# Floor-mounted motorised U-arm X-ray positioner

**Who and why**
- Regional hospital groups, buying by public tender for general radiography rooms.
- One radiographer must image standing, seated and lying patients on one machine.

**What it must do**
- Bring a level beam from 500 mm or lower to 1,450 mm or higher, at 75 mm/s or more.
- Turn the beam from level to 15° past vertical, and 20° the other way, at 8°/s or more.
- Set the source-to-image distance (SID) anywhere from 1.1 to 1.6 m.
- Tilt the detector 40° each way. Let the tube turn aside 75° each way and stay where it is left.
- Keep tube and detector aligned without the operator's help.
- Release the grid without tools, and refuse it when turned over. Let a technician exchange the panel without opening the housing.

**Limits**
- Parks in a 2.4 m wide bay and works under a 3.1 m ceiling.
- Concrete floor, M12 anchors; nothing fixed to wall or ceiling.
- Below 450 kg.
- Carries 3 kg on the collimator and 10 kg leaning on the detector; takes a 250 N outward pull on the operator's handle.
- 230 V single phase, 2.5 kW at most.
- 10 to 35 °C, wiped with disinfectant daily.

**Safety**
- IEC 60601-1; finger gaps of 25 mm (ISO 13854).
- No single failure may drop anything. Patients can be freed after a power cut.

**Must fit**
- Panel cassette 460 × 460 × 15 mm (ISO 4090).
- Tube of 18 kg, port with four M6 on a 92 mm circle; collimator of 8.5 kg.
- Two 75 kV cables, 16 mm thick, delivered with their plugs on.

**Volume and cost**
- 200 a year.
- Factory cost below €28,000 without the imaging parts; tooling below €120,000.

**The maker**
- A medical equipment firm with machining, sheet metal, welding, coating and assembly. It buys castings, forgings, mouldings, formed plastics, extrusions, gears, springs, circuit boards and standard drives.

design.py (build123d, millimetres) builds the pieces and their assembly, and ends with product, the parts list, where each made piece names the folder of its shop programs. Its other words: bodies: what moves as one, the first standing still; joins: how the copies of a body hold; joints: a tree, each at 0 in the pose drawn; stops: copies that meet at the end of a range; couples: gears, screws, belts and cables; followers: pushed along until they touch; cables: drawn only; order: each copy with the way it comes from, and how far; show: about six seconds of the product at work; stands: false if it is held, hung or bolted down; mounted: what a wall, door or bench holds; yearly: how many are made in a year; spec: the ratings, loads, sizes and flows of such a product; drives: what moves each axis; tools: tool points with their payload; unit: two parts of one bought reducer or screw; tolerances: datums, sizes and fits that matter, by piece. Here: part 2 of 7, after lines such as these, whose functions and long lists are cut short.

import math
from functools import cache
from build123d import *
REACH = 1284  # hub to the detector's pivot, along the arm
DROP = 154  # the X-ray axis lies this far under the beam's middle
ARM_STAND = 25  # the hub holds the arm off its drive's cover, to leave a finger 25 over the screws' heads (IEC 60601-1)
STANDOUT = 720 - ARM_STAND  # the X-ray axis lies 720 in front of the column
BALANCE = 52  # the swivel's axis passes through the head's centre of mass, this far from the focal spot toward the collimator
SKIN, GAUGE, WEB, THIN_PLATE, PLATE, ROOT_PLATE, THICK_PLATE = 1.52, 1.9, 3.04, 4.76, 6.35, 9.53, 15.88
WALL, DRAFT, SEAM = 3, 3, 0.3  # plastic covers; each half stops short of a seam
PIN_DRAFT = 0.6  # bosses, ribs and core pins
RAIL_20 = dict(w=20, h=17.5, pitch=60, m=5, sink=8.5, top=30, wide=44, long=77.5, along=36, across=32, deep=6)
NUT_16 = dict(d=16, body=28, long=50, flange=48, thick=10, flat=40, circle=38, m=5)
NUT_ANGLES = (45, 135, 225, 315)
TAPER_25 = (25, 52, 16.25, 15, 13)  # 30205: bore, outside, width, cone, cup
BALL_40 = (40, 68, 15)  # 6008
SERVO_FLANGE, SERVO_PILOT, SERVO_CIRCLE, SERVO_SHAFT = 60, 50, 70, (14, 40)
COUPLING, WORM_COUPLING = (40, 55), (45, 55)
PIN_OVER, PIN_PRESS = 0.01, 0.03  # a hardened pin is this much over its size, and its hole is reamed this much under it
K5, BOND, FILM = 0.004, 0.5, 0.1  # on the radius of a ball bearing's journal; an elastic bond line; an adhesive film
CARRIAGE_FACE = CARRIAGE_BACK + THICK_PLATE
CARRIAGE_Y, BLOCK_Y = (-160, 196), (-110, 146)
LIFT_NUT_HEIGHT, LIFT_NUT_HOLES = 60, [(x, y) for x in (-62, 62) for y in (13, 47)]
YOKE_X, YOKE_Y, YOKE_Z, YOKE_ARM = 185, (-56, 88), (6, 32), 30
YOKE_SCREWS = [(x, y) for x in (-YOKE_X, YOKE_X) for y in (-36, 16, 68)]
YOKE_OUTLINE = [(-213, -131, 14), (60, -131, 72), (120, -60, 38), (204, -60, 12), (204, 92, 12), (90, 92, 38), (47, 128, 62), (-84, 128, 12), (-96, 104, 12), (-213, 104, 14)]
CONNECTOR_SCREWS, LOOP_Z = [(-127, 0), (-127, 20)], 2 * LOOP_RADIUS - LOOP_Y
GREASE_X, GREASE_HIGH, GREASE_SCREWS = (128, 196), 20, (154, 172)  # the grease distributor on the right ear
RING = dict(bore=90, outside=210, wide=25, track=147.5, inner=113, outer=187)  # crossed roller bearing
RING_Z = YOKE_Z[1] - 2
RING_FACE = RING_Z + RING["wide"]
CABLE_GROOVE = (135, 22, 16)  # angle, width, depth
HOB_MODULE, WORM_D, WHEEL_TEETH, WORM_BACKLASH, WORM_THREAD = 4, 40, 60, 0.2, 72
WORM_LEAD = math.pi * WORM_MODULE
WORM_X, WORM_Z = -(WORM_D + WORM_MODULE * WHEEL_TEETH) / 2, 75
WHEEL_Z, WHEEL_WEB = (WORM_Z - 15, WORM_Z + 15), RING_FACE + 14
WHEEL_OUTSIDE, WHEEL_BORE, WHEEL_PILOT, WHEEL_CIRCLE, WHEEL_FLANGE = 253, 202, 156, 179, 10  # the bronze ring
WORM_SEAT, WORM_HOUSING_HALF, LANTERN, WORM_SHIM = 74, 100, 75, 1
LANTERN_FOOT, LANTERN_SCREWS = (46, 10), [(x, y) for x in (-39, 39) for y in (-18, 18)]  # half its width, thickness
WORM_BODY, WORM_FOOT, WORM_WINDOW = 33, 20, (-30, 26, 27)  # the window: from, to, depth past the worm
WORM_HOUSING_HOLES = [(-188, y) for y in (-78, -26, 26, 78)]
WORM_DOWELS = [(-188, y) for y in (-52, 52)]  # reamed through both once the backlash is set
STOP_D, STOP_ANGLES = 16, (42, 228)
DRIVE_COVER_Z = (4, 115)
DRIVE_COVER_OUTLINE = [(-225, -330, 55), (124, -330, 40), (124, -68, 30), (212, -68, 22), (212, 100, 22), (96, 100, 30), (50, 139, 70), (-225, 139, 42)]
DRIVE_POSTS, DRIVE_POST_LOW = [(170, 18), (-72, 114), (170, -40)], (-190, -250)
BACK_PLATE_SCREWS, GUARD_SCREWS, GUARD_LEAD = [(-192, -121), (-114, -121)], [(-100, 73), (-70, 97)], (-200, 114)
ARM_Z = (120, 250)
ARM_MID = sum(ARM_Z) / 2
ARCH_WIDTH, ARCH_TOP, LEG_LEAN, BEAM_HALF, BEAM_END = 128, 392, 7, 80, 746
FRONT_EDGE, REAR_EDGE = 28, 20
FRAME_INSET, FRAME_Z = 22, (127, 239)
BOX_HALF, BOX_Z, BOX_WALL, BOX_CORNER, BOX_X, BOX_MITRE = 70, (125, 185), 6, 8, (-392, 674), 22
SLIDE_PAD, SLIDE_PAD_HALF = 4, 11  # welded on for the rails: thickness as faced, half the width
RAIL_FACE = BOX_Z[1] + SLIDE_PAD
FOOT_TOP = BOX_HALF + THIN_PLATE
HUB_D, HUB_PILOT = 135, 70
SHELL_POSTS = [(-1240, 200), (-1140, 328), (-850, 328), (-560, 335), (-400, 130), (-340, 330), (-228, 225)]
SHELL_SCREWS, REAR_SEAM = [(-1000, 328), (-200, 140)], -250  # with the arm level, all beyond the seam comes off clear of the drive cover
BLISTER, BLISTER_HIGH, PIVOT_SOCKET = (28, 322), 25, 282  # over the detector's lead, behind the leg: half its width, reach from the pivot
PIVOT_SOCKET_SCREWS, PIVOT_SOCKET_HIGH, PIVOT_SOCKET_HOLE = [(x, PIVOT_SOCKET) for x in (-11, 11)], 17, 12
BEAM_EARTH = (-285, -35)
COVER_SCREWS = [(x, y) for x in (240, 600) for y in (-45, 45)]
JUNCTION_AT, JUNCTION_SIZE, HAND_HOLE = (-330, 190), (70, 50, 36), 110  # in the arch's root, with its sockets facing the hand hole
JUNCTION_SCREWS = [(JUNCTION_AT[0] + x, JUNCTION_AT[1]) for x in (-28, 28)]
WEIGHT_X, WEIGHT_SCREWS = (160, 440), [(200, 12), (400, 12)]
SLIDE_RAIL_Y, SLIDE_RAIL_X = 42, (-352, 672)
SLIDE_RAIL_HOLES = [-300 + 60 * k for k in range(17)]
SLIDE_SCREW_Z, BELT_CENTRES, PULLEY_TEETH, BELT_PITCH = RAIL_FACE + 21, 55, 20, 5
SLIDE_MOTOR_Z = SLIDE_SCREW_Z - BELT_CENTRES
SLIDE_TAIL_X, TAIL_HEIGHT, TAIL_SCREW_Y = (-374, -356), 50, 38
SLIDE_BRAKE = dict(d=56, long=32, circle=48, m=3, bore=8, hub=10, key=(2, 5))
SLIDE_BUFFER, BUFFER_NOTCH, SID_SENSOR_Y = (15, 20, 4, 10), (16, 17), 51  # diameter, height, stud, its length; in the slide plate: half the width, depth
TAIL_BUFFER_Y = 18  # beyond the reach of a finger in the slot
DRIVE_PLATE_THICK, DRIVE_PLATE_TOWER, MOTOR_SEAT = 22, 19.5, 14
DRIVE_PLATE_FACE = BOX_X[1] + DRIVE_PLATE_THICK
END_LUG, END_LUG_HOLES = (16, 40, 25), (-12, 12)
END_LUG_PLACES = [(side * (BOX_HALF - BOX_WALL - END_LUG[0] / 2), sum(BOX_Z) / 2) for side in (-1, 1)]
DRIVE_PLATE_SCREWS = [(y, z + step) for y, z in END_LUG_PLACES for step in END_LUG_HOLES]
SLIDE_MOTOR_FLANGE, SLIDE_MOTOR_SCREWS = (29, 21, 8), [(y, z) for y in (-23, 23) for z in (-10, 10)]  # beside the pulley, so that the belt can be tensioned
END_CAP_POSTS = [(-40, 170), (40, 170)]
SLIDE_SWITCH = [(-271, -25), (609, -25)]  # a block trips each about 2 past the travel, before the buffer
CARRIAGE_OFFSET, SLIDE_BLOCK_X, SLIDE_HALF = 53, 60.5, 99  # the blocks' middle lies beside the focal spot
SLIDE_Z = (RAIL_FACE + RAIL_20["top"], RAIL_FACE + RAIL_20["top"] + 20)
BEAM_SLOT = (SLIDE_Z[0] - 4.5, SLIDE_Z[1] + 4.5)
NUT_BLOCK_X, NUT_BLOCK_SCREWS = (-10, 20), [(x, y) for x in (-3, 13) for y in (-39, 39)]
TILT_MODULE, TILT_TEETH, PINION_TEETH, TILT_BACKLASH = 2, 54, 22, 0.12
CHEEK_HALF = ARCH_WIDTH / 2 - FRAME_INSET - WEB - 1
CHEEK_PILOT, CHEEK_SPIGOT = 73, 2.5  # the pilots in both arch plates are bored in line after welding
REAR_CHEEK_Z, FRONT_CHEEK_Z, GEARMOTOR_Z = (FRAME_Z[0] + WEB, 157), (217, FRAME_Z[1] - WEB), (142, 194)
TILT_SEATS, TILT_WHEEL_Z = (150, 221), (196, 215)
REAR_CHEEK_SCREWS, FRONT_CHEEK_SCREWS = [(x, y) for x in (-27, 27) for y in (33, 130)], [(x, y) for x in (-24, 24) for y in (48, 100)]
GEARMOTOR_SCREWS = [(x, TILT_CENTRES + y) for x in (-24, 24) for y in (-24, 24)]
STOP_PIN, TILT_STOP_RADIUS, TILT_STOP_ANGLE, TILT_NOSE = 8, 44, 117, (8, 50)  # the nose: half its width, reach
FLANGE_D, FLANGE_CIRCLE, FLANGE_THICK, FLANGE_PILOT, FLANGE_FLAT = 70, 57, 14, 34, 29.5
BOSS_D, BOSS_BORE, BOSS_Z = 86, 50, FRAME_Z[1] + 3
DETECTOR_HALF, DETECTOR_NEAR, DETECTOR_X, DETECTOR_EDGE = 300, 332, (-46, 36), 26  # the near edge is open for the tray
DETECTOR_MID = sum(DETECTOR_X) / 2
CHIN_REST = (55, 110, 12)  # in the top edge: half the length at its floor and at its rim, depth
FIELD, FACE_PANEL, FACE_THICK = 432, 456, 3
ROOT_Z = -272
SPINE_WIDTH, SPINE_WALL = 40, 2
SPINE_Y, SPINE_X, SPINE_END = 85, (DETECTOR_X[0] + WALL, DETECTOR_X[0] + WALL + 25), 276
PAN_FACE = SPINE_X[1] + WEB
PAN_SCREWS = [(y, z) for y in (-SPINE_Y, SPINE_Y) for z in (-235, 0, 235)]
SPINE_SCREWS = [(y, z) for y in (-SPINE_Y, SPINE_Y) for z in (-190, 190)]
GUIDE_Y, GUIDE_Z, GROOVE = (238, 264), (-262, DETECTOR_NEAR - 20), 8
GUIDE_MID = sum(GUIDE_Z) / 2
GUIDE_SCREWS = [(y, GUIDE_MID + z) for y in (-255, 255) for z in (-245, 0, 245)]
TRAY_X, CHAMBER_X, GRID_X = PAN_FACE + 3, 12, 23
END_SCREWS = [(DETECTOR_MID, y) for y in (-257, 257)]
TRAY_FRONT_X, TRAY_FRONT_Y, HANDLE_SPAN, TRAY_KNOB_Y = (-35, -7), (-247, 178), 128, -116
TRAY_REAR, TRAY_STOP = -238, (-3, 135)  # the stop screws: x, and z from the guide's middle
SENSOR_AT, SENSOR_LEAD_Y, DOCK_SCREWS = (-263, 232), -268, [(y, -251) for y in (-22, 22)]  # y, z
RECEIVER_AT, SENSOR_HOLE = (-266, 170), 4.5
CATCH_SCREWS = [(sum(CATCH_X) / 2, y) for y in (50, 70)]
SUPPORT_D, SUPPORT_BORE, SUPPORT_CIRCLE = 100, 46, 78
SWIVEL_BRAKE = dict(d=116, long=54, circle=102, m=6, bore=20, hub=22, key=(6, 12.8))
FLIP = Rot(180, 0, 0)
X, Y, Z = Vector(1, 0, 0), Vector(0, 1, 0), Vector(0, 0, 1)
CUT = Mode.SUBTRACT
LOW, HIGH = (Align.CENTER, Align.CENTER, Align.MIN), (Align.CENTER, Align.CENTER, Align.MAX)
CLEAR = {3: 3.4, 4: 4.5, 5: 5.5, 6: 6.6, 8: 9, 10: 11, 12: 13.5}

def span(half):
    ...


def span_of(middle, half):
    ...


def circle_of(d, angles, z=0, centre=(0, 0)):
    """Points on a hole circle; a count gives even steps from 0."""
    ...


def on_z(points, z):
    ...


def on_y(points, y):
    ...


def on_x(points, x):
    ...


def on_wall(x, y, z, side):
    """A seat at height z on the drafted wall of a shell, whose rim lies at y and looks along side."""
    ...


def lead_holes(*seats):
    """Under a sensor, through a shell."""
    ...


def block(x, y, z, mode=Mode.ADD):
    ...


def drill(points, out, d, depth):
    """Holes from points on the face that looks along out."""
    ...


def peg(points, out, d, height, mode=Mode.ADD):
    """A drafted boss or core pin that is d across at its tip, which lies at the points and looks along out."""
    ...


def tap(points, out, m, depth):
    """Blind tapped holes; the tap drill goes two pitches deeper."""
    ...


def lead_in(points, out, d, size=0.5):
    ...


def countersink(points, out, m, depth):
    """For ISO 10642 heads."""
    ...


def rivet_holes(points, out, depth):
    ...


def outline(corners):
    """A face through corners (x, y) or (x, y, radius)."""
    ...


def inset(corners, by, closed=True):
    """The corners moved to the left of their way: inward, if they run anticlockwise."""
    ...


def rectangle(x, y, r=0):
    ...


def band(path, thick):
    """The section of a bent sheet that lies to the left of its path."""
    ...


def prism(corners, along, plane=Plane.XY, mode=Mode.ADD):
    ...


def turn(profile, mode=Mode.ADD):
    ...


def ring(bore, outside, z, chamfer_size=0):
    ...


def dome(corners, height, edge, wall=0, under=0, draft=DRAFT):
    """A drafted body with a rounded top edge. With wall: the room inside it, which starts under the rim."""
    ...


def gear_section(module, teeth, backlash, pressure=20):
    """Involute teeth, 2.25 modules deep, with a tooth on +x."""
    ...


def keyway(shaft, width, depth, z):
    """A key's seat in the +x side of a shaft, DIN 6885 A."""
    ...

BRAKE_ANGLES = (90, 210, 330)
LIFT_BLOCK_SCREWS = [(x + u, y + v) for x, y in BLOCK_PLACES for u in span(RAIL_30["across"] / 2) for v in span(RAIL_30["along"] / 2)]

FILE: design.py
def make_carriage_plate():
    """Its two ears reach out through the column's slots."""
    right = [(104, CARRIAGE_Y[0], 10), (104, YOKE_Y[0], 20), (YOKE_X + 15, YOKE_Y[0], 6), (YOKE_X + 15, YOKE_Y[1], 6), (104, YOKE_Y[1], 20), (104, CARRIAGE_Y[1], 10)]
    with BuildPart() as plate:
        prism(right + [(-x, y, r) for x, y, r in right[::-1]], (0, THICK_PLATE))
        drill(on_z(LIFT_BLOCK_SCREWS, THICK_PLATE), Z, CLEAR[8], THICK_PLATE)
        drill(on_z(YOKE_SCREWS, THICK_PLATE), Z, CLEAR[10], THICK_PLATE)
        drill(on_z(LIFT_NUT_HOLES, THICK_PLATE), Z, 10, THICK_PLATE)
        drill(on_z(CONNECTOR_SCREWS, THICK_PLATE), Z, CLEAR[5], THICK_PLATE)
        tap([(x, YOKE_Y[1], THICK_PLATE / 2) for x in GREASE_SCREWS], Y, 4, 12)
    return plate.part


def yoke_casting(stock=0):
    """The plate and its two arms, drafted from the face; stock is left on the face and on the arms' ends."""
    with BuildPart() as casting:
        extrude(Pos(0, 0, YOKE_Z[1] + stock) * outline(inset(YOKE_OUTLINE, -stock * math.tan(math.radians(2)))), amount=YOKE_Z[1] + stock - YOKE_Z[0], dir=-Z, taper=2)
        for x in span(YOKE_X):
            extrude(Pos(x, 0, YOKE_Z[0]) * outline(rectangle(span(YOKE_ARM / 2 - 1), (YOKE_Y[0] + 2, YOKE_Y[1] - 2), 8)), amount=YOKE_Z[0] - CARRIAGE_FACE + stock, dir=-Z, taper=1)
        back = [face for face in casting.faces().filter_by(Axis.Z) if face.inner_wires()][0]
        fillet([edge for wire in back.inner_wires() for edge in wire.edges()], 2)
    return casting.part


def make_yoke():
    face = YOKE_Z[1]
    with BuildPart() as yoke:
        add(yoke_casting())
        drill([(0, 0, face)], Z, RING["outside"], face - RING_Z)  # pilot of the crossed roller bearing
        drill([(0, 0, face)], Z, RING["track"] + 6, face - RING_Z + 2)
        drill([(0, 0, face)], Z, 84, CABLE_GROOVE[2])
        with Locations(Rot(0, 0, CABLE_GROOVE[0])):  # three leads pass under the bearing, and a plug passes beside two of them
            with Locations((100, 0, face)):
                Box(140, CABLE_GROOVE[1], CABLE_GROOVE[2], align=HIGH, mode=CUT)
        drill(circle_of(RING["outer"], 12, RING_Z), Z, 8, RING_Z - YOKE_Z[0])
        tap(on_z(WORM_HOUSING_HOLES, face), Z, 8, 17)
        tap(on_z(DRIVE_POSTS, face), Z, 4, 10)
        tap(on_z(BACK_PLATE_SCREWS + GUARD_SCREWS, face), Z, 5, 10)
        drill(on_z(WORM_DOWELS, face), Z, 8, 12)
        tap(on_z(YOKE_SCREWS, CARRIAGE_FACE), -Z, 10, 22)
    return yoke.part


HUB_ANGLES = [15 + 30 * k for k in range(12)]
WHEEL_SEAT = WHEEL_Z[0] + WHEEL_FLANGE
WHEEL_HUB = [(40, RING_FACE - 4, 0.5), (RING["bore"] / 2 - 0.02, RING_FACE - 4, 0.5), (RING["bore"] / 2 - 0.02, RING_FACE), (71, RING_FACE), (71, WHEEL_Z[0]), (WHEEL_PILOT / 2 - 0.02, WHEEL_Z[0], 0.5),
             (WHEEL_PILOT / 2 - 0.02, WHEEL_SEAT), (WHEEL_BORE / 2 - 0.5, WHEEL_SEAT, 0.5), (WHEEL_BORE / 2 - 0.5, WHEEL_Z[1], 1), (HUB_D / 2 + 1.5, WHEEL_Z[1], 1), (HUB_D / 2 + 1.5, WHEEL_WEB), (40, WHEEL_WEB, 0.5)]


def make_wheel_hub():
    """Carries the worm wheel's bronze ring and the stop pins."""
    with BuildPart() as hub:
        turn(WHEEL_HUB)
        drill(circle_of(RING["inner"], HUB_ANGLES, WHEEL_WEB), Z, CLEAR[8], WHEEL_WEB - RING_FACE)
        drill(circle_of(WHEEL_CIRCLE, 12, WHEEL_Z[1]), Z, 8, WHEEL_Z[1] - WHEEL_SEAT)
        drill(circle_of(WHEEL_CIRCLE, STOP_ANGLES, WHEEL_Z[1]), Z, STOP_D - PIN_PRESS, WHEEL_Z[1] - WHEEL_SEAT)
    return hub.part


WORM_TIP, WORM_ROOT, WORM_FLANK = WORM_D / 2 + HOB_MODULE, WORM_D / 2 - 1.2 * HOB_MODULE, 20
WORM_JOURNAL, WORM_END = TAPER_25[0] / 2 + K5, WORM_SEAT + TAPER_25[3]
WORM = [(0, -124), (10, -124, 0.5), (10, -WORM_END), (WORM_JOURNAL, -WORM_END, 0.5), (WORM_JOURNAL, -WORM_SEAT), (15, -WORM_SEAT), (15, -WORM_THREAD / 2), (WORM_TIP, 4 - WORM_THREAD / 2),
        (WORM_TIP, WORM_THREAD / 2 - 4), (15, WORM_THREAD / 2), (15, WORM_SEAT), (WORM_JOURNAL, WORM_SEAT), (WORM_JOURNAL, WORM_END, 0.5), (0, WORM_END)]
WORM_KEY_Z = (-123, -103)


def make_worm():
    half = lambda r: WORM_LEAD / 4 + (r - WORM_D / 2) * math.tan(math.radians(WORM_FLANK))
    groove = Plane.XZ * outline([(WORM_ROOT, -half(WORM_ROOT)), (WORM_TIP + 1, -half(WORM_TIP + 1)), (WORM_TIP + 1, half(WORM_TIP + 1)), (WORM_ROOT, half(WORM_ROOT))])
    one_turn = Solid.sweep(groove, Wire([Edge.make_helix(WORM_LEAD, WORM_LEAD, WORM_D / 2)]), is_frenet=True)
    with BuildPart() as worm:
        turn(WORM)
        for k in range(-4, 4):
            add(Rot(0, 0, 90) * Pos(0, 0, k * WORM_LEAD) * one_turn, mode=CUT)
        keyway(20, 6, 3.5, WORM_KEY_Z)
    return worm.part


def make_worm_housing():
    """The worm's axis is y. The nose meets the wheel's stop pins."""
    half, low, top = WORM_HOUSING_HALF, YOKE_Z[1] - WORM_Z, WORM_BODY
    with BuildPart() as housing:
        block((-60, top), span(half), (low, low + WORM_FOOT))
        block(span(top), span(half), (low, top))
        ear = [(LANTERN_FOOT[0], -half), (LANTERN_FOOT[0], 12 - half, 3), (top, 12 - half, 8.5), (top, 24 - half)]  # for the lantern's own screws
        prism(ear + [(-c[0], *c[1:]) for c in ear[::-1]], (low, top))
        prism([(0, -40), (top, -40), (top, -22, 9), (54, -13, 3), (54, 13, 3), (top, 22, 9), (top, 40), (0, 40)], (WORM_WINDOW[1], top))
        prism(rectangle(span(72), WORM_WINDOW[:2], 8.5), (-WORM_WINDOW[2], top), Plane.YZ, CUT)  # the wheel dips into this window
        for side in (-1, 1):
            drill([(0, side * half, 0)], Y * side, TAPER_25[1], half - 60)
            lead_in([(0, side * half, 0)], Y * side, TAPER_25[1])
        tap(on_y(circle_of(SERVO_CIRCLE, NUT_ANGLES), half), Y, 5, 17)
        drill(on_y(LANTERN_SCREWS, -half), -Y, 6, 16)
        drill([(-top, 0, 0)], -X, 6, top - WORM_WINDOW[2])  # a nipple greases the thread
        drill([(x - WORM_X, y, low + WORM_FOOT) for x, y in WORM_HOUSING_HOLES], Z, CLEAR[8], WORM_FOOT)
        drill([(x - WORM_X, y, low + WORM_FOOT) for x, y in WORM_DOWELS], Z, 8, WORM_FOOT)
    return housing.part


CUP_SPIGOT, CUP_SPIGOT_D = WORM_HOUSING_HALF - WORM_SEAT - TAPER_25[2], TAPER_25[1] - 0.06


def bearing_cap(thick, bore, spigot):
    """A square cap whose spigot bears on the cup of a worm bearing."""
    prism(rectangle(span(32), span(32), 5), (0, thick))
    turn([(bore / 2, 0), (bore / 2, -spigot), (CUP_SPIGOT_D / 2, -spigot, 0.5), (CUP_SPIGOT_D / 2, 0)])


def make_worm_cap():
    """The shims under its spigot are chosen to leave the worm 0.02 to 0.05 of end float."""
    with BuildPart() as cap:
        bearing_cap(10, 44, CUP_SPIGOT - WORM_SHIM)
        drill([(0, 0, 0)], -Z, 44, 1)
        drill(circle_of(SERVO_CIRCLE, NUT_ANGLES, 10), Z, CLEAR[5], 10)
    return cap.part


def make_motor_lantern():
    """Takes the worm's thrust on screws of its own, so that the motor comes off alone."""
    bore = WORM_COUPLING[0] + 2
    with BuildPart() as lantern:
        bearing_cap(LANTERN, bore, CUP_SPIGOT)
        prism(rectangle(span(LANTERN_FOOT[0]), span(32), 5), (0, LANTERN_FOOT[1]))
        drill([(0, 0, LANTERN)], Z, bore, LANTERN)
        drill([(0, 0, LANTERN)], Z, SERVO_PILOT, 5)
        lead_in([(0, 0, LANTERN)], Z, SERVO_PILOT)
        drill(on_z(LANTERN_SCREWS, LANTERN_FOOT[1]), Z, CLEAR[6], LANTERN_FOOT[1])
        tap(circle_of(SERVO_CIRCLE, NUT_ANGLES, LANTERN), Z, 5, 12)
        drill([(0, -32, z) for z in (13, 47)], -Y, 13, 14)  # a key reaches the coupling's screws
    return lantern.part


HUB_FACE = BOX_Z[0] + ARM_STAND
ARM_HUB = [(30, WHEEL_WEB - 5, 1), (39.98, WHEEL_WEB - 5, 0.5), (39.98, WHEEL_WEB), (HUB_D / 2, WHEEL_WEB, 1), (HUB_D / 2, HUB_FACE, 1), (HUB_PILOT / 2 - 0.03, HUB_FACE), (HUB_PILOT / 2 - 0.03, HUB_FACE + 4, 0.5), (30, HUB_FACE + 4, 1)]


def make_arm_hub():
    with BuildPart() as hub:
        turn(ARM_HUB)
        drill(circle_of(RING["inner"], HUB_ANGLES, HUB_FACE), Z, CLEAR[8], HUB_FACE - WHEEL_WEB)
    return hub.part


def drive_cover_body(wall=0, under=0):
    return dome(DRIVE_COVER_OUTLINE, DRIVE_COVER_Z[1] - DRIVE_COVER_Z[0], 12, wall, under)


def drive_cover_half(side):
    """The cover is parted at the hub, so that each half slides off behind the arm."""
    top = DRIVE_COVER_Z[1] - DRIVE_COVER_Z[0]
    with BuildPart() as cover:
        add(drive_cover_body())
        add(drive_cover_body(WALL, 1), mode=CUT)
        drill([(0, 0, top)], Z, HUB_D + 4, WALL)
        drill(on_z(DRIVE_POSTS + [DRIVE_POST_LOW], top), Z, 5.5, WALL)
        block(span(300), (side * SEAM, -side * 600), span(200), CUT)
    return cover.part


def make_upper_drive_cover():
    return drive_cover_half(1)


def make_lower_drive_cover():
    return drive_cover_half(-1)


def make_drive_back():
    """Closes the back of the cover beside the column."""
    with BuildPart() as back:
        prism([(-218, -323, 48), (-92, -323, 4), (-92, -108, 4), (-218, -108, 4)], (0, GAUGE))
        drill(on_z(BACK_PLATE_SCREWS, GAUGE), Z, CLEAR[5], GAUGE)
        rivet_holes(on_z([DRIVE_POST_LOW], GAUGE), Z, GAUGE)
    return back.part


def make_drive_guard():
    """Keeps fingers from the worm wheel where the cables come in over the yoke, and lids their groove."""
    with BuildPart() as guard:
        prism([(-218, 102), (-106, 102, 1), (-106, 68, 3), (-92, 58, 3), (-60, 91, 3), (-60, 105, 3), (-80, 105, 2), (-80, 132, 2), (-218, 132)], (0, GAUGE))
        prism(inset(DRIVE_COVER_OUTLINE, 6.5), (0, GAUGE), mode=Mode.INTERSECT)
        drill(on_z(GUARD_SCREWS, GAUGE), Z, CLEAR[5], GAUGE)
        drill(on_z([GUARD_LEAD], GAUGE), Z, 14, GAUGE)
    return guard.part


# ================================================================ arm
def leg_spot(across, along):
    """A point of the arch's leaning leg, from the detector's pivot."""
    a = math.radians(LEG_LEAN)
    return (-REACH + across * math.cos(a) + along * math.sin(a), -DROP - across * math.sin(a) + along * math.cos(a))


def leg_at_height(across, y):
    return (leg_spot(across, (y + DROP + across * math.sin(math.radians(LEG_LEAN))) / math.cos(math.radians(LEG_LEAN)))[0], y)


TIP = ARCH_WIDTH / 2
ARCH_UNDER = ARCH_TOP - ARCH_WIDTH
ARCH_OUTER = [(-74, BEAM_HALF, 20), (-282, ARCH_TOP, 150), (*leg_at_height(-TIP, ARCH_TOP), 140)]
ARCH_INNER = [(*leg_at_height(TIP, ARCH_UNDER), 62), (-538, ARCH_UNDER, 70), (-394, -BEAM_HALF, 45)]
ARCH_TIP = [(*leg_spot(-TIP, -TIP), TIP), (*leg_spot(TIP, -TIP), TIP)]
ARCH = [(70, -BEAM_HALF, 40), (70, BEAM_HALF, 40), *ARCH_OUTER, *ARCH_TIP, *ARCH_INNER]  # the shells are trimmed at x = 0, where the beam's cover begins
SHELL_DEPTH = ARM_Z[1] - ARM_MID
SHELL_SLOT = rectangle((-384, 20), (-100, -58), 7)  # for the tube support; it leaves a finger 25 at the buffer
ARCH_SENSOR, BEAM_SENSOR = on_wall(-860, -ARCH_UNDER, 22, 1), on_wall(700, BEAM_HALF, 27, 1)  # on the undersides, drawn like the rear shell
FROM_THE_REAR = Pos(0, 0, ARM_MID) * FLIP


def arch_body(edge, wall=0, under=0, mirrored=False):
    return dome([(x, -y, r) for x, y, r in ARCH[::-1]] if mirrored else ARCH, SHELL_DEPTH, edge, wall, under)


def trim_seam():
    split(bisect_by=Plane.XY.offset(SEAM))


def make_front_shell():
    """With its screws out it slides forward along the pivot's boss and swings up, which lays the slide's tail open."""
    with BuildPart() as shell:
        add(arch_body(FRONT_EDGE))
        add(arch_body(FRONT_EDGE, WALL, 1), mode=CUT)
        trim_seam()
        block((0, 100), span(100), span(100), CUT)
        prism(SHELL_SLOT, (-1, BEAM_SLOT[1] - ARM_MID), mode=CUT)
        drill([(-REACH, -DROP, SHELL_DEPTH)], Z, BOSS_D + 2, 12)
    return shell.part


def rear_body(wall=0, under=0):
    """The back of the arch, with the blister over the detector's lead."""
    half, reach = BLISTER
    corners = [(x, -y, half - 2) for x, y in (leg_spot(*c[:2]) for c in rectangle(span(half), (-half, reach))[::-1])]
    with BuildPart() as body:
        add(arch_body(REAR_EDGE, wall, under, mirrored=True))
        add(Pos(0, 0, SHELL_DEPTH) * dome(corners, BLISTER_HIGH, 10, wall, wall + 1, draft=10))
        land = body.faces().filter_by(Axis.Z).sort_by(Axis.Z)[1]
        fillet(land.inner_wires()[0].edges(), 6 + wall)
    return body.part


def rear_shell(side):
    """Drawn face up: its y is the arm's -y. The part toward the detector comes off alone, for the tilt drive, the junction box and the detector's plug."""
    with BuildPart() as shell:
        add(rear_body())
        add(rear_body(WALL, 1), mode=CUT)
        trim_seam()
        block((0, 100), span(100), span(100), CUT)
        drill([(0, 0, SHELL_DEPTH)], Z, HUB_D + 2, 14)
        drill([(x, -y, SHELL_DEPTH) for x, y in SHELL_POSTS + SHELL_SCREWS], Z, 5.5, WALL)
        lead_holes(ARCH_SENSOR)
        block((REAR_SEAM + side * SEAM, REAR_SEAM - side * 1200), span(500), span(120), CUT)
    return shell.part


def make_arch_rear_shell():
    return rear_shell(1)


def make_leg_rear_shell():
    return rear_shell(-1)


def on_foot(a, b):
    """Where the line through two corners meets the foot plate."""
    return (a[0] + (b[0] - a[0]) * (FOOT_TOP - a[1]) / (b[1] - a[1]), FOOT_TOP, 0)


FRAME = inset(ARCH, FRAME_INSET)[2:]
FRAME_OUTLINE = [on_foot(FRAME[0], FRAME[1]), *FRAME[1:-1], on_foot(FRAME[-2], FRAME[-1])]
WEB_END = 46  # the webs stop short of the tilt wheel


def short_of_foot(end, corner):
    """A web's square end stands with one edge on the foot plate."""
    way = (Vector(corner[0], corner[1]) - Vector(end[0], end[1])).normalized()
    return tuple(Vector(end[0], end[1]) + way * max(0, WEB * -way.X / way.Y if end is FRAME_OUTLINE[0] else 0))[:2]


OUTER_WEB_PATH = [short_of_foot(FRAME_OUTLINE[0], FRAME[1]), FRAME[1], FRAME[2], leg_spot(FRAME_INSET - TIP, WEB_END)]
INNER_WEB_PATH = [leg_spot(TIP - FRAME_INSET, WEB_END), FRAME[5], FRAME[6], FRAME_OUTLINE[-1][:2]]
WEB_Z = (FRAME_Z[0] + WEB, FRAME_Z[1] - WEB)


def arch_plate(cheek_screws, pilot):
    prism(FRAME_OUTLINE, (0, WEB))
    drill([(-REACH, -DROP, WEB)], Z, pilot, WEB)
    drill([(*leg_spot(*p), WEB) for p in cheek_screws], Z, CLEAR[6], WEB)


def make_arch_back_plate(pilot=CHEEK_PILOT):
    with BuildPart() as plate:
        arch_plate(REAR_CHEEK_SCREWS, pilot)
        drill(on_z(SHELL_POSTS, WEB), Z, 5.5, WEB)
        rivet_holes(on_z(SHELL_SCREWS, 0), -Z, WEB)
        drill(on_z([JUNCTION_AT], WEB), Z, HAND_HOLE, WEB)
        drill([(*leg_spot(0, PIVOT_SOCKET), WEB)], Z, PIVOT_SOCKET_HOLE + 0.5, WEB)
        drill([(*leg_spot(*p), WEB) for p in PIVOT_SOCKET_SCREWS], Z, 4, WEB)
    return plate.part


def make_arch_front_plate(pilot=CHEEK_PILOT):
    with BuildPart() as plate:
        arch_plate(FRONT_CHEEK_SCREWS, pilot)
        drill(on_z(SHELL_POSTS, WEB), Z, POST_D + 2, WEB)
        drill(on_z(JUNCTION_SCREWS, WEB), Z, 4, WEB)
    return plate.part


def make_outer_web():
    with BuildPart() as web:
        prism(band(OUTER_WEB_PATH, WEB), WEB_Z)
    return web.part


def make_inner_web():
    with BuildPart() as web:
        prism(band(INNER_WEB_PATH, WEB), WEB_Z)
    return web.part


HARNESS_HOLE, LEAD_HOLE = (-250, 155), (-300, 155)  # from the beam up into the arch, for the hub's leads and for the slide's: x, z


def make_arch_foot():
    with BuildPart() as foot:
        prism(rectangle((FRAME_OUTLINE[-1][0] - 1, FRAME_OUTLINE[0][0] + 1), (-FRAME_Z[1], -FRAME_Z[0]), 2), (0, THIN_PLATE))
        drill([(x, -z, THIN_PLATE) for x, z in (HARNESS_HOLE, LEAD_HOLE)], Z, 24, THIN_PLATE)
    return foot.part


BRAKE_NOTCH = rectangle((BOX_X[0] - 40, SLIDE_TAIL_X[0]), span(28), 8.5)


def make_beam():
    section, lean = rectangle(span(BOX_HALF), BOX_Z, BOX_CORNER), 100 * math.tan(math.radians(BOX_MITRE))
    with BuildPart() as beam:
        prism(section, (BOX_X[0] - 50, BOX_X[1]), Plane.YZ)
        prism(inset(section, BOX_WALL), (BOX_X[0] - 50, BOX_X[1]), Plane.YZ, CUT)
        prism([(BOX_X[0] + lean, -100), (BOX_X[0] - lean, 100), (BOX_X[0] - 100, 100), (BOX_X[0] - 100, -100)], BOX_Z, mode=CUT)
        drill([(0, 0, BOX_Z[0])], -Z, HUB_PILOT, BOX_WALL)
        drill(circle_of(RING["inner"], HUB_ANGLES, BOX_Z[0]), -Z, CLEAR[8], BOX_WALL)
        drill(circle_of(RING["inner"], HUB_ANGLES, BOX_Z[1]), Z, 14, BOX_WALL)  # the hub's screws go in through these
        drill([(x, y, BOX_Z[1]) for x in SLIDE_RAIL_HOLES for y in span(SLIDE_RAIL_Y)], Z, 5, BOX_WALL)  # tapped through the pads
        drill([(sum(SLIDE_TAIL_X) / 2, y, BOX_Z[1]) for y in span(TAIL_SCREW_Y)], Z, 6, BOX_WALL)
        prism(BRAKE_NOTCH, (BOX_Z[1] - BOX_WALL, BOX_Z[1]), mode=CUT)
        drill(on_z(SLIDE_SWITCH, BOX_Z[1]), Z, 8, BOX_WALL)  # M8 x 1
        drill(on_z([BEAM_EARTH], BOX_Z[0]), -Z, 5, BOX_WALL)
        drill(on_z(COVER_SCREWS, BOX_Z[0]), -Z, 4, BOX_WALL)
        countersink(on_z(WEIGHT_SCREWS, BOX_Z[0]), -Z, 6, BOX_WALL)
        drill(on_y([HARNESS_HOLE, LEAD_HOLE], BOX_HALF), Y, 24, BOX_WALL)
    return beam.part


def make_slide_rail_pad():
    """Seats a rail and one side of the tail block; the other pad is the same blank turned over."""
    inner, outer, tail = SLIDE_RAIL_Y - SLIDE_PAD_HALF, SLIDE_RAIL_Y + SLIDE_PAD_HALF, SLIDE_TAIL_X[0]
    with BuildPart() as pad:
        prism([(tail, inner), (SLIDE_RAIL_X[1], inner), (SLIDE_RAIL_X[1], outer), (tail + 6, outer), (tail, outer - 8)], (0, SLIDE_PAD))
        for x, y, _ in circle_of(RING["inner"], HUB_ANGLES[1:5]):  # notches for the hub's screws
            prism(rectangle(span_of(x, 7.5), (y - 30, y + 7.5) if y < SLIDE_RAIL_Y else (y - 7.5, y + 30), 7.5), (0, SLIDE_PAD), mode=CUT)
        drill([(x, SLIDE_RAIL_Y, SLIDE_PAD) for x in SLIDE_RAIL_HOLES], Z, 5, SLIDE_PAD)
        drill([(sum(SLIDE_TAIL_X) / 2, TAIL_SCREW_Y, SLIDE_PAD)], Z, 6, SLIDE_PAD)
    return pad.part


def make_beam_end_lug():
    """Welded into the beam, flush with its end; its z runs along the beam."""
    with BuildPart() as lug:
        Box(*END_LUG, align=HIGH)
        tap([(0, y, 0) for y in END_LUG_HOLES], Z, 6, 15)
        drill([(0, 0, 0)], Z, 6, 14)  # reamed through the drive plate once the ball screw is in line with the rails
    return lug.part


def make_trim_weight():
    with BuildPart() as weight:
        block(WEIGHT_X, (-33, 57), (0, 35))
        tap(on_z(WEIGHT_SCREWS, 0), -Z, 6, 14)
    return weight.part


BEAM_CROWN = SHELL_DEPTH * math.tan(math.radians(DRAFT))
BEAM_SECTION = [(BEAM_CROWN - BEAM_HALF, ARM_Z[0], REAR_EDGE), (BEAM_HALF - BEAM_CROWN, ARM_Z[0], REAR_EDGE), (BEAM_HALF, ARM_MID, 200), (BEAM_HALF - BEAM_CROWN, ARM_Z[1], FRONT_EDGE),
                (BEAM_CROWN - BEAM_HALF, ARM_Z[1], FRONT_EDGE), (-BEAM_HALF, ARM_MID, 200)]
BEAM_COVER_X = (1, BEAM_END - 12)


def make_beam_cover():
    with BuildPart() as cover:
        prism(BEAM_SECTION, BEAM_COVER_X, Plane.YZ)
        prism(inset(BEAM_SECTION, 2.5), BEAM_COVER_X, Plane.YZ, CUT)
        block(BEAM_COVER_X, (-100, -50), BEAM_SLOT, CUT)
        for y in span(45):  # ribs that bear on the beam
            block(BEAM_COVER_X, (y - 6, y + 6), (ARM_Z[0] + 1, BOX_Z[0]))
        drill([(0, 0, ARM_Z[0])], -Z, HUB_D + 2, 14)
        drill(on_z(COVER_SCREWS, ARM_Z[0]), -Z, 5.5, BOX_Z[0] - ARM_Z[0])
        lead_holes(Plane(FROM_THE_REAR * BEAM_SENSOR.location))
    return cover.part


def make_beam_slot_strip():
    """A black lip under the slot's rear edge."""
    with BuildPart() as strip:
        slope = BEAM_CROWN / SHELL_DEPTH
        under = lambda z: (z - ARM_MID) * slope - BEAM_HALF
        low, edge, top = BEAM_SLOT[0] - 12, BEAM_SLOT[0] + 0.5, BEAM_SLOT[0] + 2.5
        prism([(under(low), low), (under(low) - 2, low), (under(edge) - 2, edge), (-84, edge), (-84, top), (under(top), top)], BEAM_COVER_X, Plane.YZ)
    return strip.part


END_CAP_DEPTH, END_CAP_FOOT = BEAM_END - BEAM_COVER_X[1], DRIVE_PLATE_FACE - BEAM_COVER_X[1]
END_POST_LONG = END_CAP_DEPTH - END_CAP_FOOT - 2


def end_cap_body():
    """The outside, with the two posts and the wells for their screws."""
    with BuildPart() as body:
        add(dome(BEAM_SECTION, END_CAP_DEPTH, 6))
        peg(on_z(END_CAP_POSTS, END_CAP_FOOT), -Z, 12, END_POST_LONG)
        prism(inset(BEAM_SECTION, 2.8), (-3, 0))  # a lip enters the cover
        block(span(52), (ARM_Z[0], BOX_Z[0] + 1), (-3, 0), CUT)  # and clears its ribs
        peg(on_z(END_CAP_POSTS, END_CAP_FOOT + WALL), -Z, 7.8, END_CAP_DEPTH - END_CAP_FOOT, CUT)
    return body.part


def belt_guard():
    """A wall round the pulleys, from the cap down to the heads of the motor's screws."""
    track, deep = rectangle(span(22.5), (SLIDE_MOTOR_Z - 22.5, SLIDE_SCREW_Z + 22.5), 22.5), END_CAP_DEPTH - END_CAP_FOOT - 7
    with BuildPart() as guard:
        extrude(Pos(0, 0, END_CAP_DEPTH - 2) * outline(inset(track, -2.4)), amount=deep, dir=-Z, taper=PIN_DRAFT)
        extrude(Pos(0, 0, END_CAP_DEPTH - 2) * outline(track), amount=deep, dir=-Z, taper=-PIN_DRAFT, mode=CUT)
    return guard.part


def make_beam_end_cap():
    """Its z runs along the beam, from the cover's end."""
    with BuildPart() as cap:
        add(end_cap_body())
        with BuildPart(mode=CUT):
            add(dome(inset(BEAM_SECTION, 1.4), END_CAP_DEPTH, 5, WALL, 4, draft=1))
            peg(on_z(END_CAP_POSTS, END_CAP_FOOT), -Z, 12, END_POST_LONG, CUT)
        drill(on_z(END_CAP_POSTS, END_CAP_FOOT), -Z, CLEAR[4], WALL)
        add(belt_guard())
    return cap.part


POST_D, POST_LENGTH = 16, ARM_Z[1] - WALL - WEB_Z[0]


def make_shell_post():
    """Bonded into the front shell, and screwed from behind."""
    with BuildPart() as post:
        Cylinder(POST_D / 2, POST_LENGTH, align=LOW)
        tap([(0, 0, 0)], -Z, 4, 13)
    return post.part


SHELL_PAD = ring(5.5, 20, (0, FRAME_Z[0] - ARM_Z[0] - WALL))


def make_shell_pad():
    with BuildPart() as pad:
        turn(SHELL_PAD)
    return pad.part


BOSS_LONG = STANDOUT - DETECTOR_HALF - 2 - BOSS_Z
PIVOT_BOSS = [(BOSS_BORE / 2, 0), (BOSS_D / 2, 0, 2), (BOSS_D / 2, BOSS_LONG, 2), (BOSS_BORE / 2, BOSS_LONG)]


def make_pivot_boss():
    """Bonded on the tilt shaft; it turns in the front shell's hole."""
    with BuildPart() as sleeve:
        turn(PIVOT_BOSS)
    return sleeve.part


# ---------------------------------------------------------------- SID drive
SLIDE_MID = sum(SLIDE_Z) / 2


def make_slide_drive_plate():
    """Its z runs along the beam, from the beam's end; x is the arm's y, y the arm's z. In line with the slot it is only a narrow tower, away from fingers."""
    thick, (wide, high, _) = DRIVE_PLATE_THICK, SLIDE_MOTOR_FLANGE
    right = [(66, BOX_Z[0] + 2, 8), (66, BOX_Z[1] - 1, 8), (DRIVE_PLATE_TOWER, BOX_Z[1] - 1, 8.5), (DRIVE_PLATE_TOWER, SLIDE_Z[1], 6)]
    with BuildPart() as plate:
        prism(right + [(-x, y, r) for x, y, r in right[::-1]], (0, thick))
        drill(on_z(DRIVE_PLATE_SCREWS, thick), Z, CLEAR[6], thick)
        drill(on_z(END_LUG_PLACES, thick), Z, 6, thick)
        drill([(0, SLIDE_SCREW_Z, thick)], Z, 24, thick)
        for z, out in ((0, -Z), (thick, Z)):
            drill([(0, SLIDE_SCREW_Z, z)], out, 28, 8)
            lead_in([(0, SLIDE_SCREW_Z, z)], out, 28)
        drill([(0, SLIDE_MOTOR_Z, thick)], Z, 26, thick)  # the motor shifts by 0.5 each way to tension the belt
        prism(rectangle(span(wide + 0.5), (SLIDE_MOTOR_Z - high - 1, SLIDE_MOTOR_Z + high + 1), 4.5), (0, MOTOR_SEAT), mode=CUT)
        drill([(y, SLIDE_MOTOR_Z + z, thick) for y, z in SLIDE_MOTOR_SCREWS], Z, 5.1, thick)
        tap(on_z(END_CAP_POSTS, thick), Z, 4, 12)
        tap([(0, SLIDE_MID, 0)], -Z, SLIDE_BUFFER[2], SLIDE_BUFFER[3] + 1)
    return plate.part

def make_slide_tail_block():
    """Holds the ball screw's floating bearing and its brake, a buffer and the SID sensor; its z runs along the beam."""
    long, axis, level = SLIDE_TAIL_X[1] - SLIDE_TAIL_X[0], SLIDE_SCREW_Z - RAIL_FACE, SLIDE_MID - RAIL_FACE
    with BuildPart() as tail:
        prism([(-46, 0), (61, 0), (61, TAIL_HEIGHT, 3), (-46, TAIL_HEIGHT, 3)], (0, long))
        drill([(0, axis, long)], Z, 26, long)
        lead_in([(0, axis, long)], Z, 26)
        drill([(x, TAIL_HEIGHT, long / 2) for x in span(TAIL_SCREW_Y)], Y, CLEAR[6], TAIL_HEIGHT)
        tap(circle_of(SLIDE_BRAKE["circle"], BRAKE_ANGLES, 0, (0, axis)), -Z, SLIDE_BRAKE["m"], 9)
        tap([(TAIL_BUFFER_Y, level, long)], Z, SLIDE_BUFFER[2], SLIDE_BUFFER[3] + 1)
        drill([(SID_SENSOR_Y, level, long)], Z, 12, long)  # M12 x 1
    return tail.part


SLIDE_BLOCK_PLACES = [(x, y) for x in span(SLIDE_BLOCK_X) for y in span(SLIDE_RAIL_Y)]
SLIDE_BLOCK_SCREWS = [(x + u, y + v) for x, y in SLIDE_BLOCK_PLACES for u in span(RAIL_20["along"] / 2) for v in span(RAIL_20["across"] / 2)]
SWIVEL_CENTRE = (-CARRIAGE_OFFSET - BALANCE, -DROP)


def make_slide_plate():
    """Its tongue hangs out through the beam's slot, and is cranked under the beam to carry the tube support."""
    thick, end, neck, r = SLIDE_Z[1] - SLIDE_Z[0], SLIDE_HALF, 70 - CARRIAGE_OFFSET, BRAKE_COVER_R
    left, half, floor = SWIVEL_CENTRE[0] - r, BUFFER_NOTCH[0], end - BUFFER_NOTCH[1]
    notch = [(end, -half, 2), (floor, -half, 8.5), (floor, half, 8.5), (end, half, 2)]
    with BuildPart() as plate:
        prism([(left, -DROP - r, r), (neck, -DROP - r, 100), (neck, -66, 10), (end, -66, 5), *notch, (end, 66, 5), (-end, 66, 5),
               (-end, r - DROP, 8.5), (left, r - DROP, 40)], (0, thick))
        prism(rectangle(span(33), span(31), 8.5), (0, thick), mode=CUT)  # the ball nut lies in this window
        for reach, wide in ((-38, 21), (-49, 14)):  # which reaches back for the nuts' screws and the safety nut, between the blocks' screws
            prism(rectangle((reach, 0), span(wide), 8.5), (0, thick), mode=CUT)
        drill(on_z([SWIVEL_CENTRE], thick), Z, 50, thick)
        drill(on_z(SLIDE_BLOCK_SCREWS + NUT_BLOCK_SCREWS, thick), Z, CLEAR[5], thick)
        drill(on_z(SLIDE_BLOCK_SCREWS + NUT_BLOCK_SCREWS, thick), Z, 10, 5.4)
        countersink(circle_of(SUPPORT_CIRCLE, 6, 0, SWIVEL_CENTRE), -Z, 8, thick)
        tap(circle_of(SWIVEL_BRAKE["circle"], BRAKE_ANGLES, 0, SWIVEL_CENTRE), -Z, 6, 13)
    return plate.part


def make_slide_nut_block():
    """Its z runs along the ball screw; x is the arm's y."""
    wing = SLIDE_Z[0] - SLIDE_SCREW_Z
    right = [(23, -19.5, 3), (23, -1.5, 4), (46, -1.5, 1), (46, wing), (23, wing, 4), (23, 20, 3)]
    with BuildPart() as nut_block:
        prism(right + [(-c[0], *c[1:]) for c in right[::-1]], NUT_BLOCK_X)
        drill([(0, 0, NUT_BLOCK_X[0])], -Z, NUT_16["body"] + 0.2, NUT_BLOCK_X[1] - NUT_BLOCK_X[0])
        lead_in([(0, 0, NUT_BLOCK_X[0])], -Z, NUT_16["body"] + 0.2)
        tap(circle_of(NUT_16["circle"], NUT_ANGLES, NUT_BLOCK_X[0]), -Z, 5, 12)
        drill([(y, wing, x) for x, y in NUT_BLOCK_SCREWS], Y, 5, wing + 1.5)
    return nut_block.part


# ---------------------------------------------------------------- tilt drive
def cheek(top, z, waist=()):
    right = [(CHEEK_HALF, -CHEEK_HALF, CHEEK_HALF), *waist, (CHEEK_HALF, top, 4)]
    prism(right + [(-x, y, r) for x, y, r in right[::-1]], z)
    drill([(0, 0, z[1])], Z, 61, z[1] - z[0])


CHEEK_SPIGOT_D = CHEEK_PILOT - 0.12


def cheek_seat(face, out, floor):
    """The spigot that enters the arch's plate, and the bearing's seat within it."""
    rim = face + out.Z * CHEEK_SPIGOT
    turn([(BALL_40[1] / 2, face), (CHEEK_SPIGOT_D / 2, face), (CHEEK_SPIGOT_D / 2, rim, 0.5), (BALL_40[1] / 2, rim)])
    drill([(0, 0, rim)], out, BALL_40[1], abs(rim - floor))
    lead_in([(0, 0, rim)], out, BALL_40[1])


def make_rear_cheek():
    low, high = REAR_CHEEK_Z
    with BuildPart() as plate:
        cheek(142, REAR_CHEEK_Z)
        block(span(50), (42, 150), (GEARMOTOR_Z[0], high), CUT)  # the gearmotor's seat
        cheek_seat(low, -Z, TILT_SEATS[0])
        drill(on_z(REAR_CHEEK_SCREWS, low), -Z, 6, high - low)
        countersink(on_z(GEARMOTOR_SCREWS, low), -Z, 5, GEARMOTOR_Z[0] - low)
    return plate.part


def make_front_cheek():
    low, high = FRONT_CHEEK_Z
    with BuildPart() as plate:
        cheek(112, FRONT_CHEEK_Z, [(CHEEK_HALF, 10, 36), (31, 24, 4.5), (CHEEK_HALF, 28.5, 2)])  # the waist lets the idle stop pin pass
        prism(rectangle(span(TILT_NOSE[0]), (-TILT_NOSE[1], -33), 1), FRONT_CHEEK_Z)  # the wheel's stop pins meet this nose 2 degrees past the range
        fillet([edge for edge in plate.edges().filter_by(Axis.Z) if abs(abs(edge.center().X) - TILT_NOSE[0]) < 0.01 and -CHEEK_HALF < edge.center().Y < 0], 4.2)
        cheek_seat(high, Z, TILT_SEATS[1])
        drill(on_z(FRONT_CHEEK_SCREWS, high), Z, 6, high - low)
    return plate.part


TILT_HUB_Z = TILT_WHEEL_Z[0] - 21
TILT_SET_SCREW_Z = ARM_MID - 4.5  # a key reaches it behind the front shell
TILT_WHEEL = [(20.03, TILT_HUB_Z, 0.5), (31, TILT_HUB_Z, 1), (31, TILT_WHEEL_Z[0]), (TILT_MODULE * (TILT_TEETH / 2 + 1), TILT_WHEEL_Z[0]), (TILT_MODULE * (TILT_TEETH / 2 + 1), TILT_WHEEL_Z[1]), (20.03, TILT_WHEEL_Z[1], 0.5)]
TILT_PINION = [(7, TILT_WHEEL_Z[0] - 1, 0.5), (TILT_MODULE * (PINION_TEETH / 2 + 1), TILT_WHEEL_Z[0] - 1), (TILT_MODULE * (PINION_TEETH / 2 + 1), TILT_WHEEL_Z[1] - 1), (7, TILT_WHEEL_Z[1] - 1, 0.5)]
TILT_KEY, PINION_KEY = (12, 8, 23.3), (5, 5, 9.3)  # DIN 6885: width, height, the hub's groove from the axis
TILT_STOPS = circle_of(2 * TILT_STOP_RADIUS, (90 - LEG_LEAN - TILT_STOP_ANGLE, 90 - LEG_LEAN + TILT_STOP_ANGLE), TILT_WHEEL_Z[1])


def make_tilt_wheel():
    with BuildPart() as wheel:
        extrude(Pos(0, 0, TILT_WHEEL_Z[0]) * Face(gear_section(TILT_MODULE, TILT_TEETH, TILT_BACKLASH)), amount=TILT_WHEEL_Z[1] - TILT_WHEEL_Z[0], dir=Z)
        drill([(0, 0, TILT_WHEEL_Z[1])], Z, 70, 30)
        turn([(min(c[0], 35), *c[1:]) for c in TILT_WHEEL])
        block((0, TILT_KEY[2]), span(TILT_KEY[0] / 2), (TILT_HUB_Z, TILT_WHEEL_Z[1]), CUT)
        drill([(0, -31, TILT_SET_SCREW_Z)], -Y, 6, 12)
        drill(TILT_STOPS, Z, STOP_PIN - PIN_PRESS, TILT_WHEEL_Z[1] - TILT_WHEEL_Z[0])
    return wheel.part


def make_tilt_pinion():
    low, high = TILT_PINION[0][1], TILT_PINION[-1][1]
    with BuildPart() as pinion:
        extrude(Pos(0, 0, low) * Face(gear_section(TILT_MODULE, PINION_TEETH, TILT_BACKLASH)), amount=high - low, dir=Z)
        drill([(0, 0, high)], Z, 14, high - low)
        lead_in([(0, 0, high)], Z, 14)
        lead_in([(0, 0, low)], -Z, 14)
        block((0, PINION_KEY[2]), span(PINION_KEY[0] / 2), (low, high), CUT)
    return pinion.part


TILT_FLANGE = STANDOUT + ROOT_Z
TILT_SHOULDER, TILT_NUT = TILT_SEATS[1] + BALL_40[2], TILT_SEATS[0] - BALL_40[2] - 1
TILT_THREAD = (TILT_NUT - 9.5, TILT_NUT + 1)  # M40 x 1.5
TILT_SHAFT = [(11, TILT_THREAD[0], 0.5), (20, TILT_THREAD[0], 1), (20, TILT_SHOULDER), (BOSS_BORE / 2 - 0.1, TILT_SHOULDER, 0.5), (BOSS_BORE / 2 - 0.1, TILT_FLANGE - FLANGE_THICK),
              (FLANGE_D / 2, TILT_FLANGE - FLANGE_THICK, 1), (FLANGE_D / 2, TILT_FLANGE, 0.5),
              (FLANGE_PILOT / 2 - 0.1, TILT_FLANGE), (FLANGE_PILOT / 2 - 0.1, TILT_FLANGE + 5, 0.5), (11, TILT_FLANGE + 5, 1)]
FLANGE_ANGLES = [30 + 60 * k for k in range(6)]
TILT_KEY_Z = (TILT_WHEEL_Z[1] - 31, TILT_WHEEL_Z[1] - 1)


def make_tilt_shaft():
    """The detector's lead lies loose in its bore, and leaves by the rear end."""
    with BuildPart() as shaft:
        turn(TILT_SHAFT)
        keyway(40, TILT_KEY[0], 5, TILT_KEY_Z)
        for side in (-1, 1):  # flats, to fit between the detector's shells
            block((side * FLANGE_FLAT, side * FLANGE_D), span(FLANGE_D), (TILT_FLANGE - FLANGE_THICK, TILT_FLANGE), CUT)
        drill(circle_of(FLANGE_CIRCLE, FLANGE_ANGLES, TILT_FLANGE), Z, 6, FLANGE_THICK)
    return shaft.part


# ================================================================ detector
def make_root_plate():
    with BuildPart() as plate:
        prism(rectangle((SPINE_X[0], 31), span(SPINE_Y + 26), 5), (0, ROOT_PLATE))
        drill([(0, 0, ROOT_PLATE)], Z, FLANGE_PILOT + 0.2, ROOT_PLATE)
        countersink(circle_of(FLANGE_CIRCLE, FLANGE_ANGLES, ROOT_PLATE), Z, 6, ROOT_PLATE)
        drill(on_z(CATCH_SCREWS, ROOT_PLATE), Z, CLEAR[4], ROOT_PLATE)
    return plate.part


def make_detector_spine():
    section = rectangle(SPINE_X, span(SPINE_WIDTH / 2), 2 * SPINE_WALL)
    with BuildPart() as spine:
        prism(section, (ROOT_Z + ROOT_PLATE, SPINE_END))
        prism(inset(section, SPINE_WALL), (ROOT_Z + ROOT_PLATE, SPINE_END), mode=CUT)
        rivet_holes([(SPINE_X[1], 0, z) for y, z in PAN_SCREWS if y > 0], X, SPINE_WALL)
        rivet_holes([(SPINE_X[0], 0, z) for y, z in SPINE_SCREWS if y > 0], -X, SPINE_WALL)
    return spine.part


def make_detector_pan():
    with BuildPart() as pan:
        prism(rectangle(span(GUIDE_Y[1]), GUIDE_Z, 4), (SPINE_X[1], PAN_FACE), Plane.YZ)
        countersink(on_x(PAN_SCREWS, PAN_FACE), X, 4, WEB)
        drill(on_x(GUIDE_SCREWS + DOCK_SCREWS, PAN_FACE), X, CLEAR[4], WEB)
        prism(rectangle((TRAY_KNOB_Y - 12, TRAY_KNOB_Y + 12), (GUIDE_Z[1] - 8, GUIDE_Z[1] + 8), 2), (SPINE_X[1], PAN_FACE), Plane.YZ, CUT)  # the latch's pin turns here
    return pan.part


def make_detector_guide():
    """Three grooves: for the tray, the ion chamber and the grid."""
    long = span((GUIDE_Z[1] - GUIDE_Z[0]) / 2)
    with BuildPart() as guide:
        block((PAN_FACE, DETECTOR_X[1] - WALL - BOND), GUIDE_Y, long)
        for x, wide in ((TRAY_X, GAUGE), (CHAMBER_X, 6), (GRID_X, 4)):
            block((x - 0.25, x + wide + 0.25), (GUIDE_Y[0], GUIDE_Y[0] + GROOVE), long, CUT)
        tap([(PAN_FACE, y, z - GUIDE_MID) for y, z in GUIDE_SCREWS if y > 0], -X, 4, 10)
        drill([(TRAY_STOP[0], GUIDE_Y[1], z) for z in span(TRAY_STOP[1])], Y, 6, GUIDE_Y[1] - GUIDE_Y[0])  # for the tray's stop; either end may be the front
        for z, out in zip(long, (-Z, Z)):
            tap([(x, y, z) for x, y in END_SCREWS if y > 0], out, 4, 12)
    return guide.part


CHIN_OUTLINE = [(CHIN_REST[1], DETECTOR_HALF, 150), (CHIN_REST[0], DETECTOR_HALF - CHIN_REST[2], 150)]
DETECTOR_BOX = rectangle((-DETECTOR_HALF, DETECTOR_NEAR + 60), span(DETECTOR_HALF), 45)  # trimmed open at the near edge
DETECTOR_OUTLINE = [*DETECTOR_BOX[:3], *CHIN_OUTLINE, *((-x, y, r) for x, y, r in CHIN_OUTLINE[::-1]), DETECTOR_BOX[3]]
DETECTOR_SHELL_DEPTH = DETECTOR_X[1] - DETECTOR_MID
SHAFT_NOTCH, DETECTOR_WINDOW = rectangle((-DETECTOR_HALF - 12, 20 - DETECTOR_HALF), span(29), 7), rectangle(span(FIELD / 2), span(FIELD / 2), 8)
BACK_SENSORS = [*(Plane((0, y, DETECTOR_SHELL_DEPTH), x_dir=X, z_dir=Z) for y in span(190)), on_wall(0, -DETECTOR_HALF, 8, -1)]  # on the back shell and under its lower edge
RECEIVER_SEAT = Plane((RECEIVER_AT[1], -RECEIVER_AT[0], DETECTOR_SHELL_DEPTH), x_dir=X, z_dir=Z)


def detector_body(wall=0, under=0, mirrored=False):
    return dome([(x, -y, r) for x, y, r in DETECTOR_OUTLINE[::-1]] if mirrored else DETECTOR_OUTLINE, DETECTOR_SHELL_DEPTH, DETECTOR_EDGE, wall, under)


def detector_shell(notch, mirrored=False):
    """Drawn face up, with x toward the near edge."""
    add(detector_body(mirrored=mirrored))
    add(detector_body(WALL, 1, mirrored), mode=CUT)
    trim_seam()
    block((DETECTOR_NEAR, 450), span(400), span(100), CUT)
    prism(SHAFT_NOTCH, (-1, notch), mode=CUT)


def make_detector_front():
    with BuildPart() as shell:
        detector_shell(FLANGE_FLAT + 1 - DETECTOR_MID, mirrored=True)
        prism(DETECTOR_WINDOW, (30, 50), mode=CUT)
        drill([(SENSOR_AT[1], -SENSOR_LEAD_Y, DETECTOR_SHELL_DEPTH)], Z, 5.5, WALL)  # the sensor's lead
        lead_holes(RECEIVER_SEAT)
    return shell.part


def make_detector_back():
    with BuildPart() as shell:
        detector_shell(FLANGE_FLAT + 1 + DETECTOR_MID)
        drill([(z, y, DETECTOR_SHELL_DEPTH) for y, z in SPINE_SCREWS], Z, 5.5, WALL)
        lead_holes(*BACK_SENSORS)
    return shell.part


def detector_mouth(low):
    """The section inside the shells, from low up to the top."""
    top, x = DETECTOR_HALF - WALL - 3, (DETECTOR_X[0] + WALL + 0.5, DETECTOR_X[1] - WALL - 0.5)
    return [(x[0], low, 22 if low < 0 else 4), (x[1], low, 22 if low < 0 else 4), (x[1], top, 22), (x[0], top, 22)]
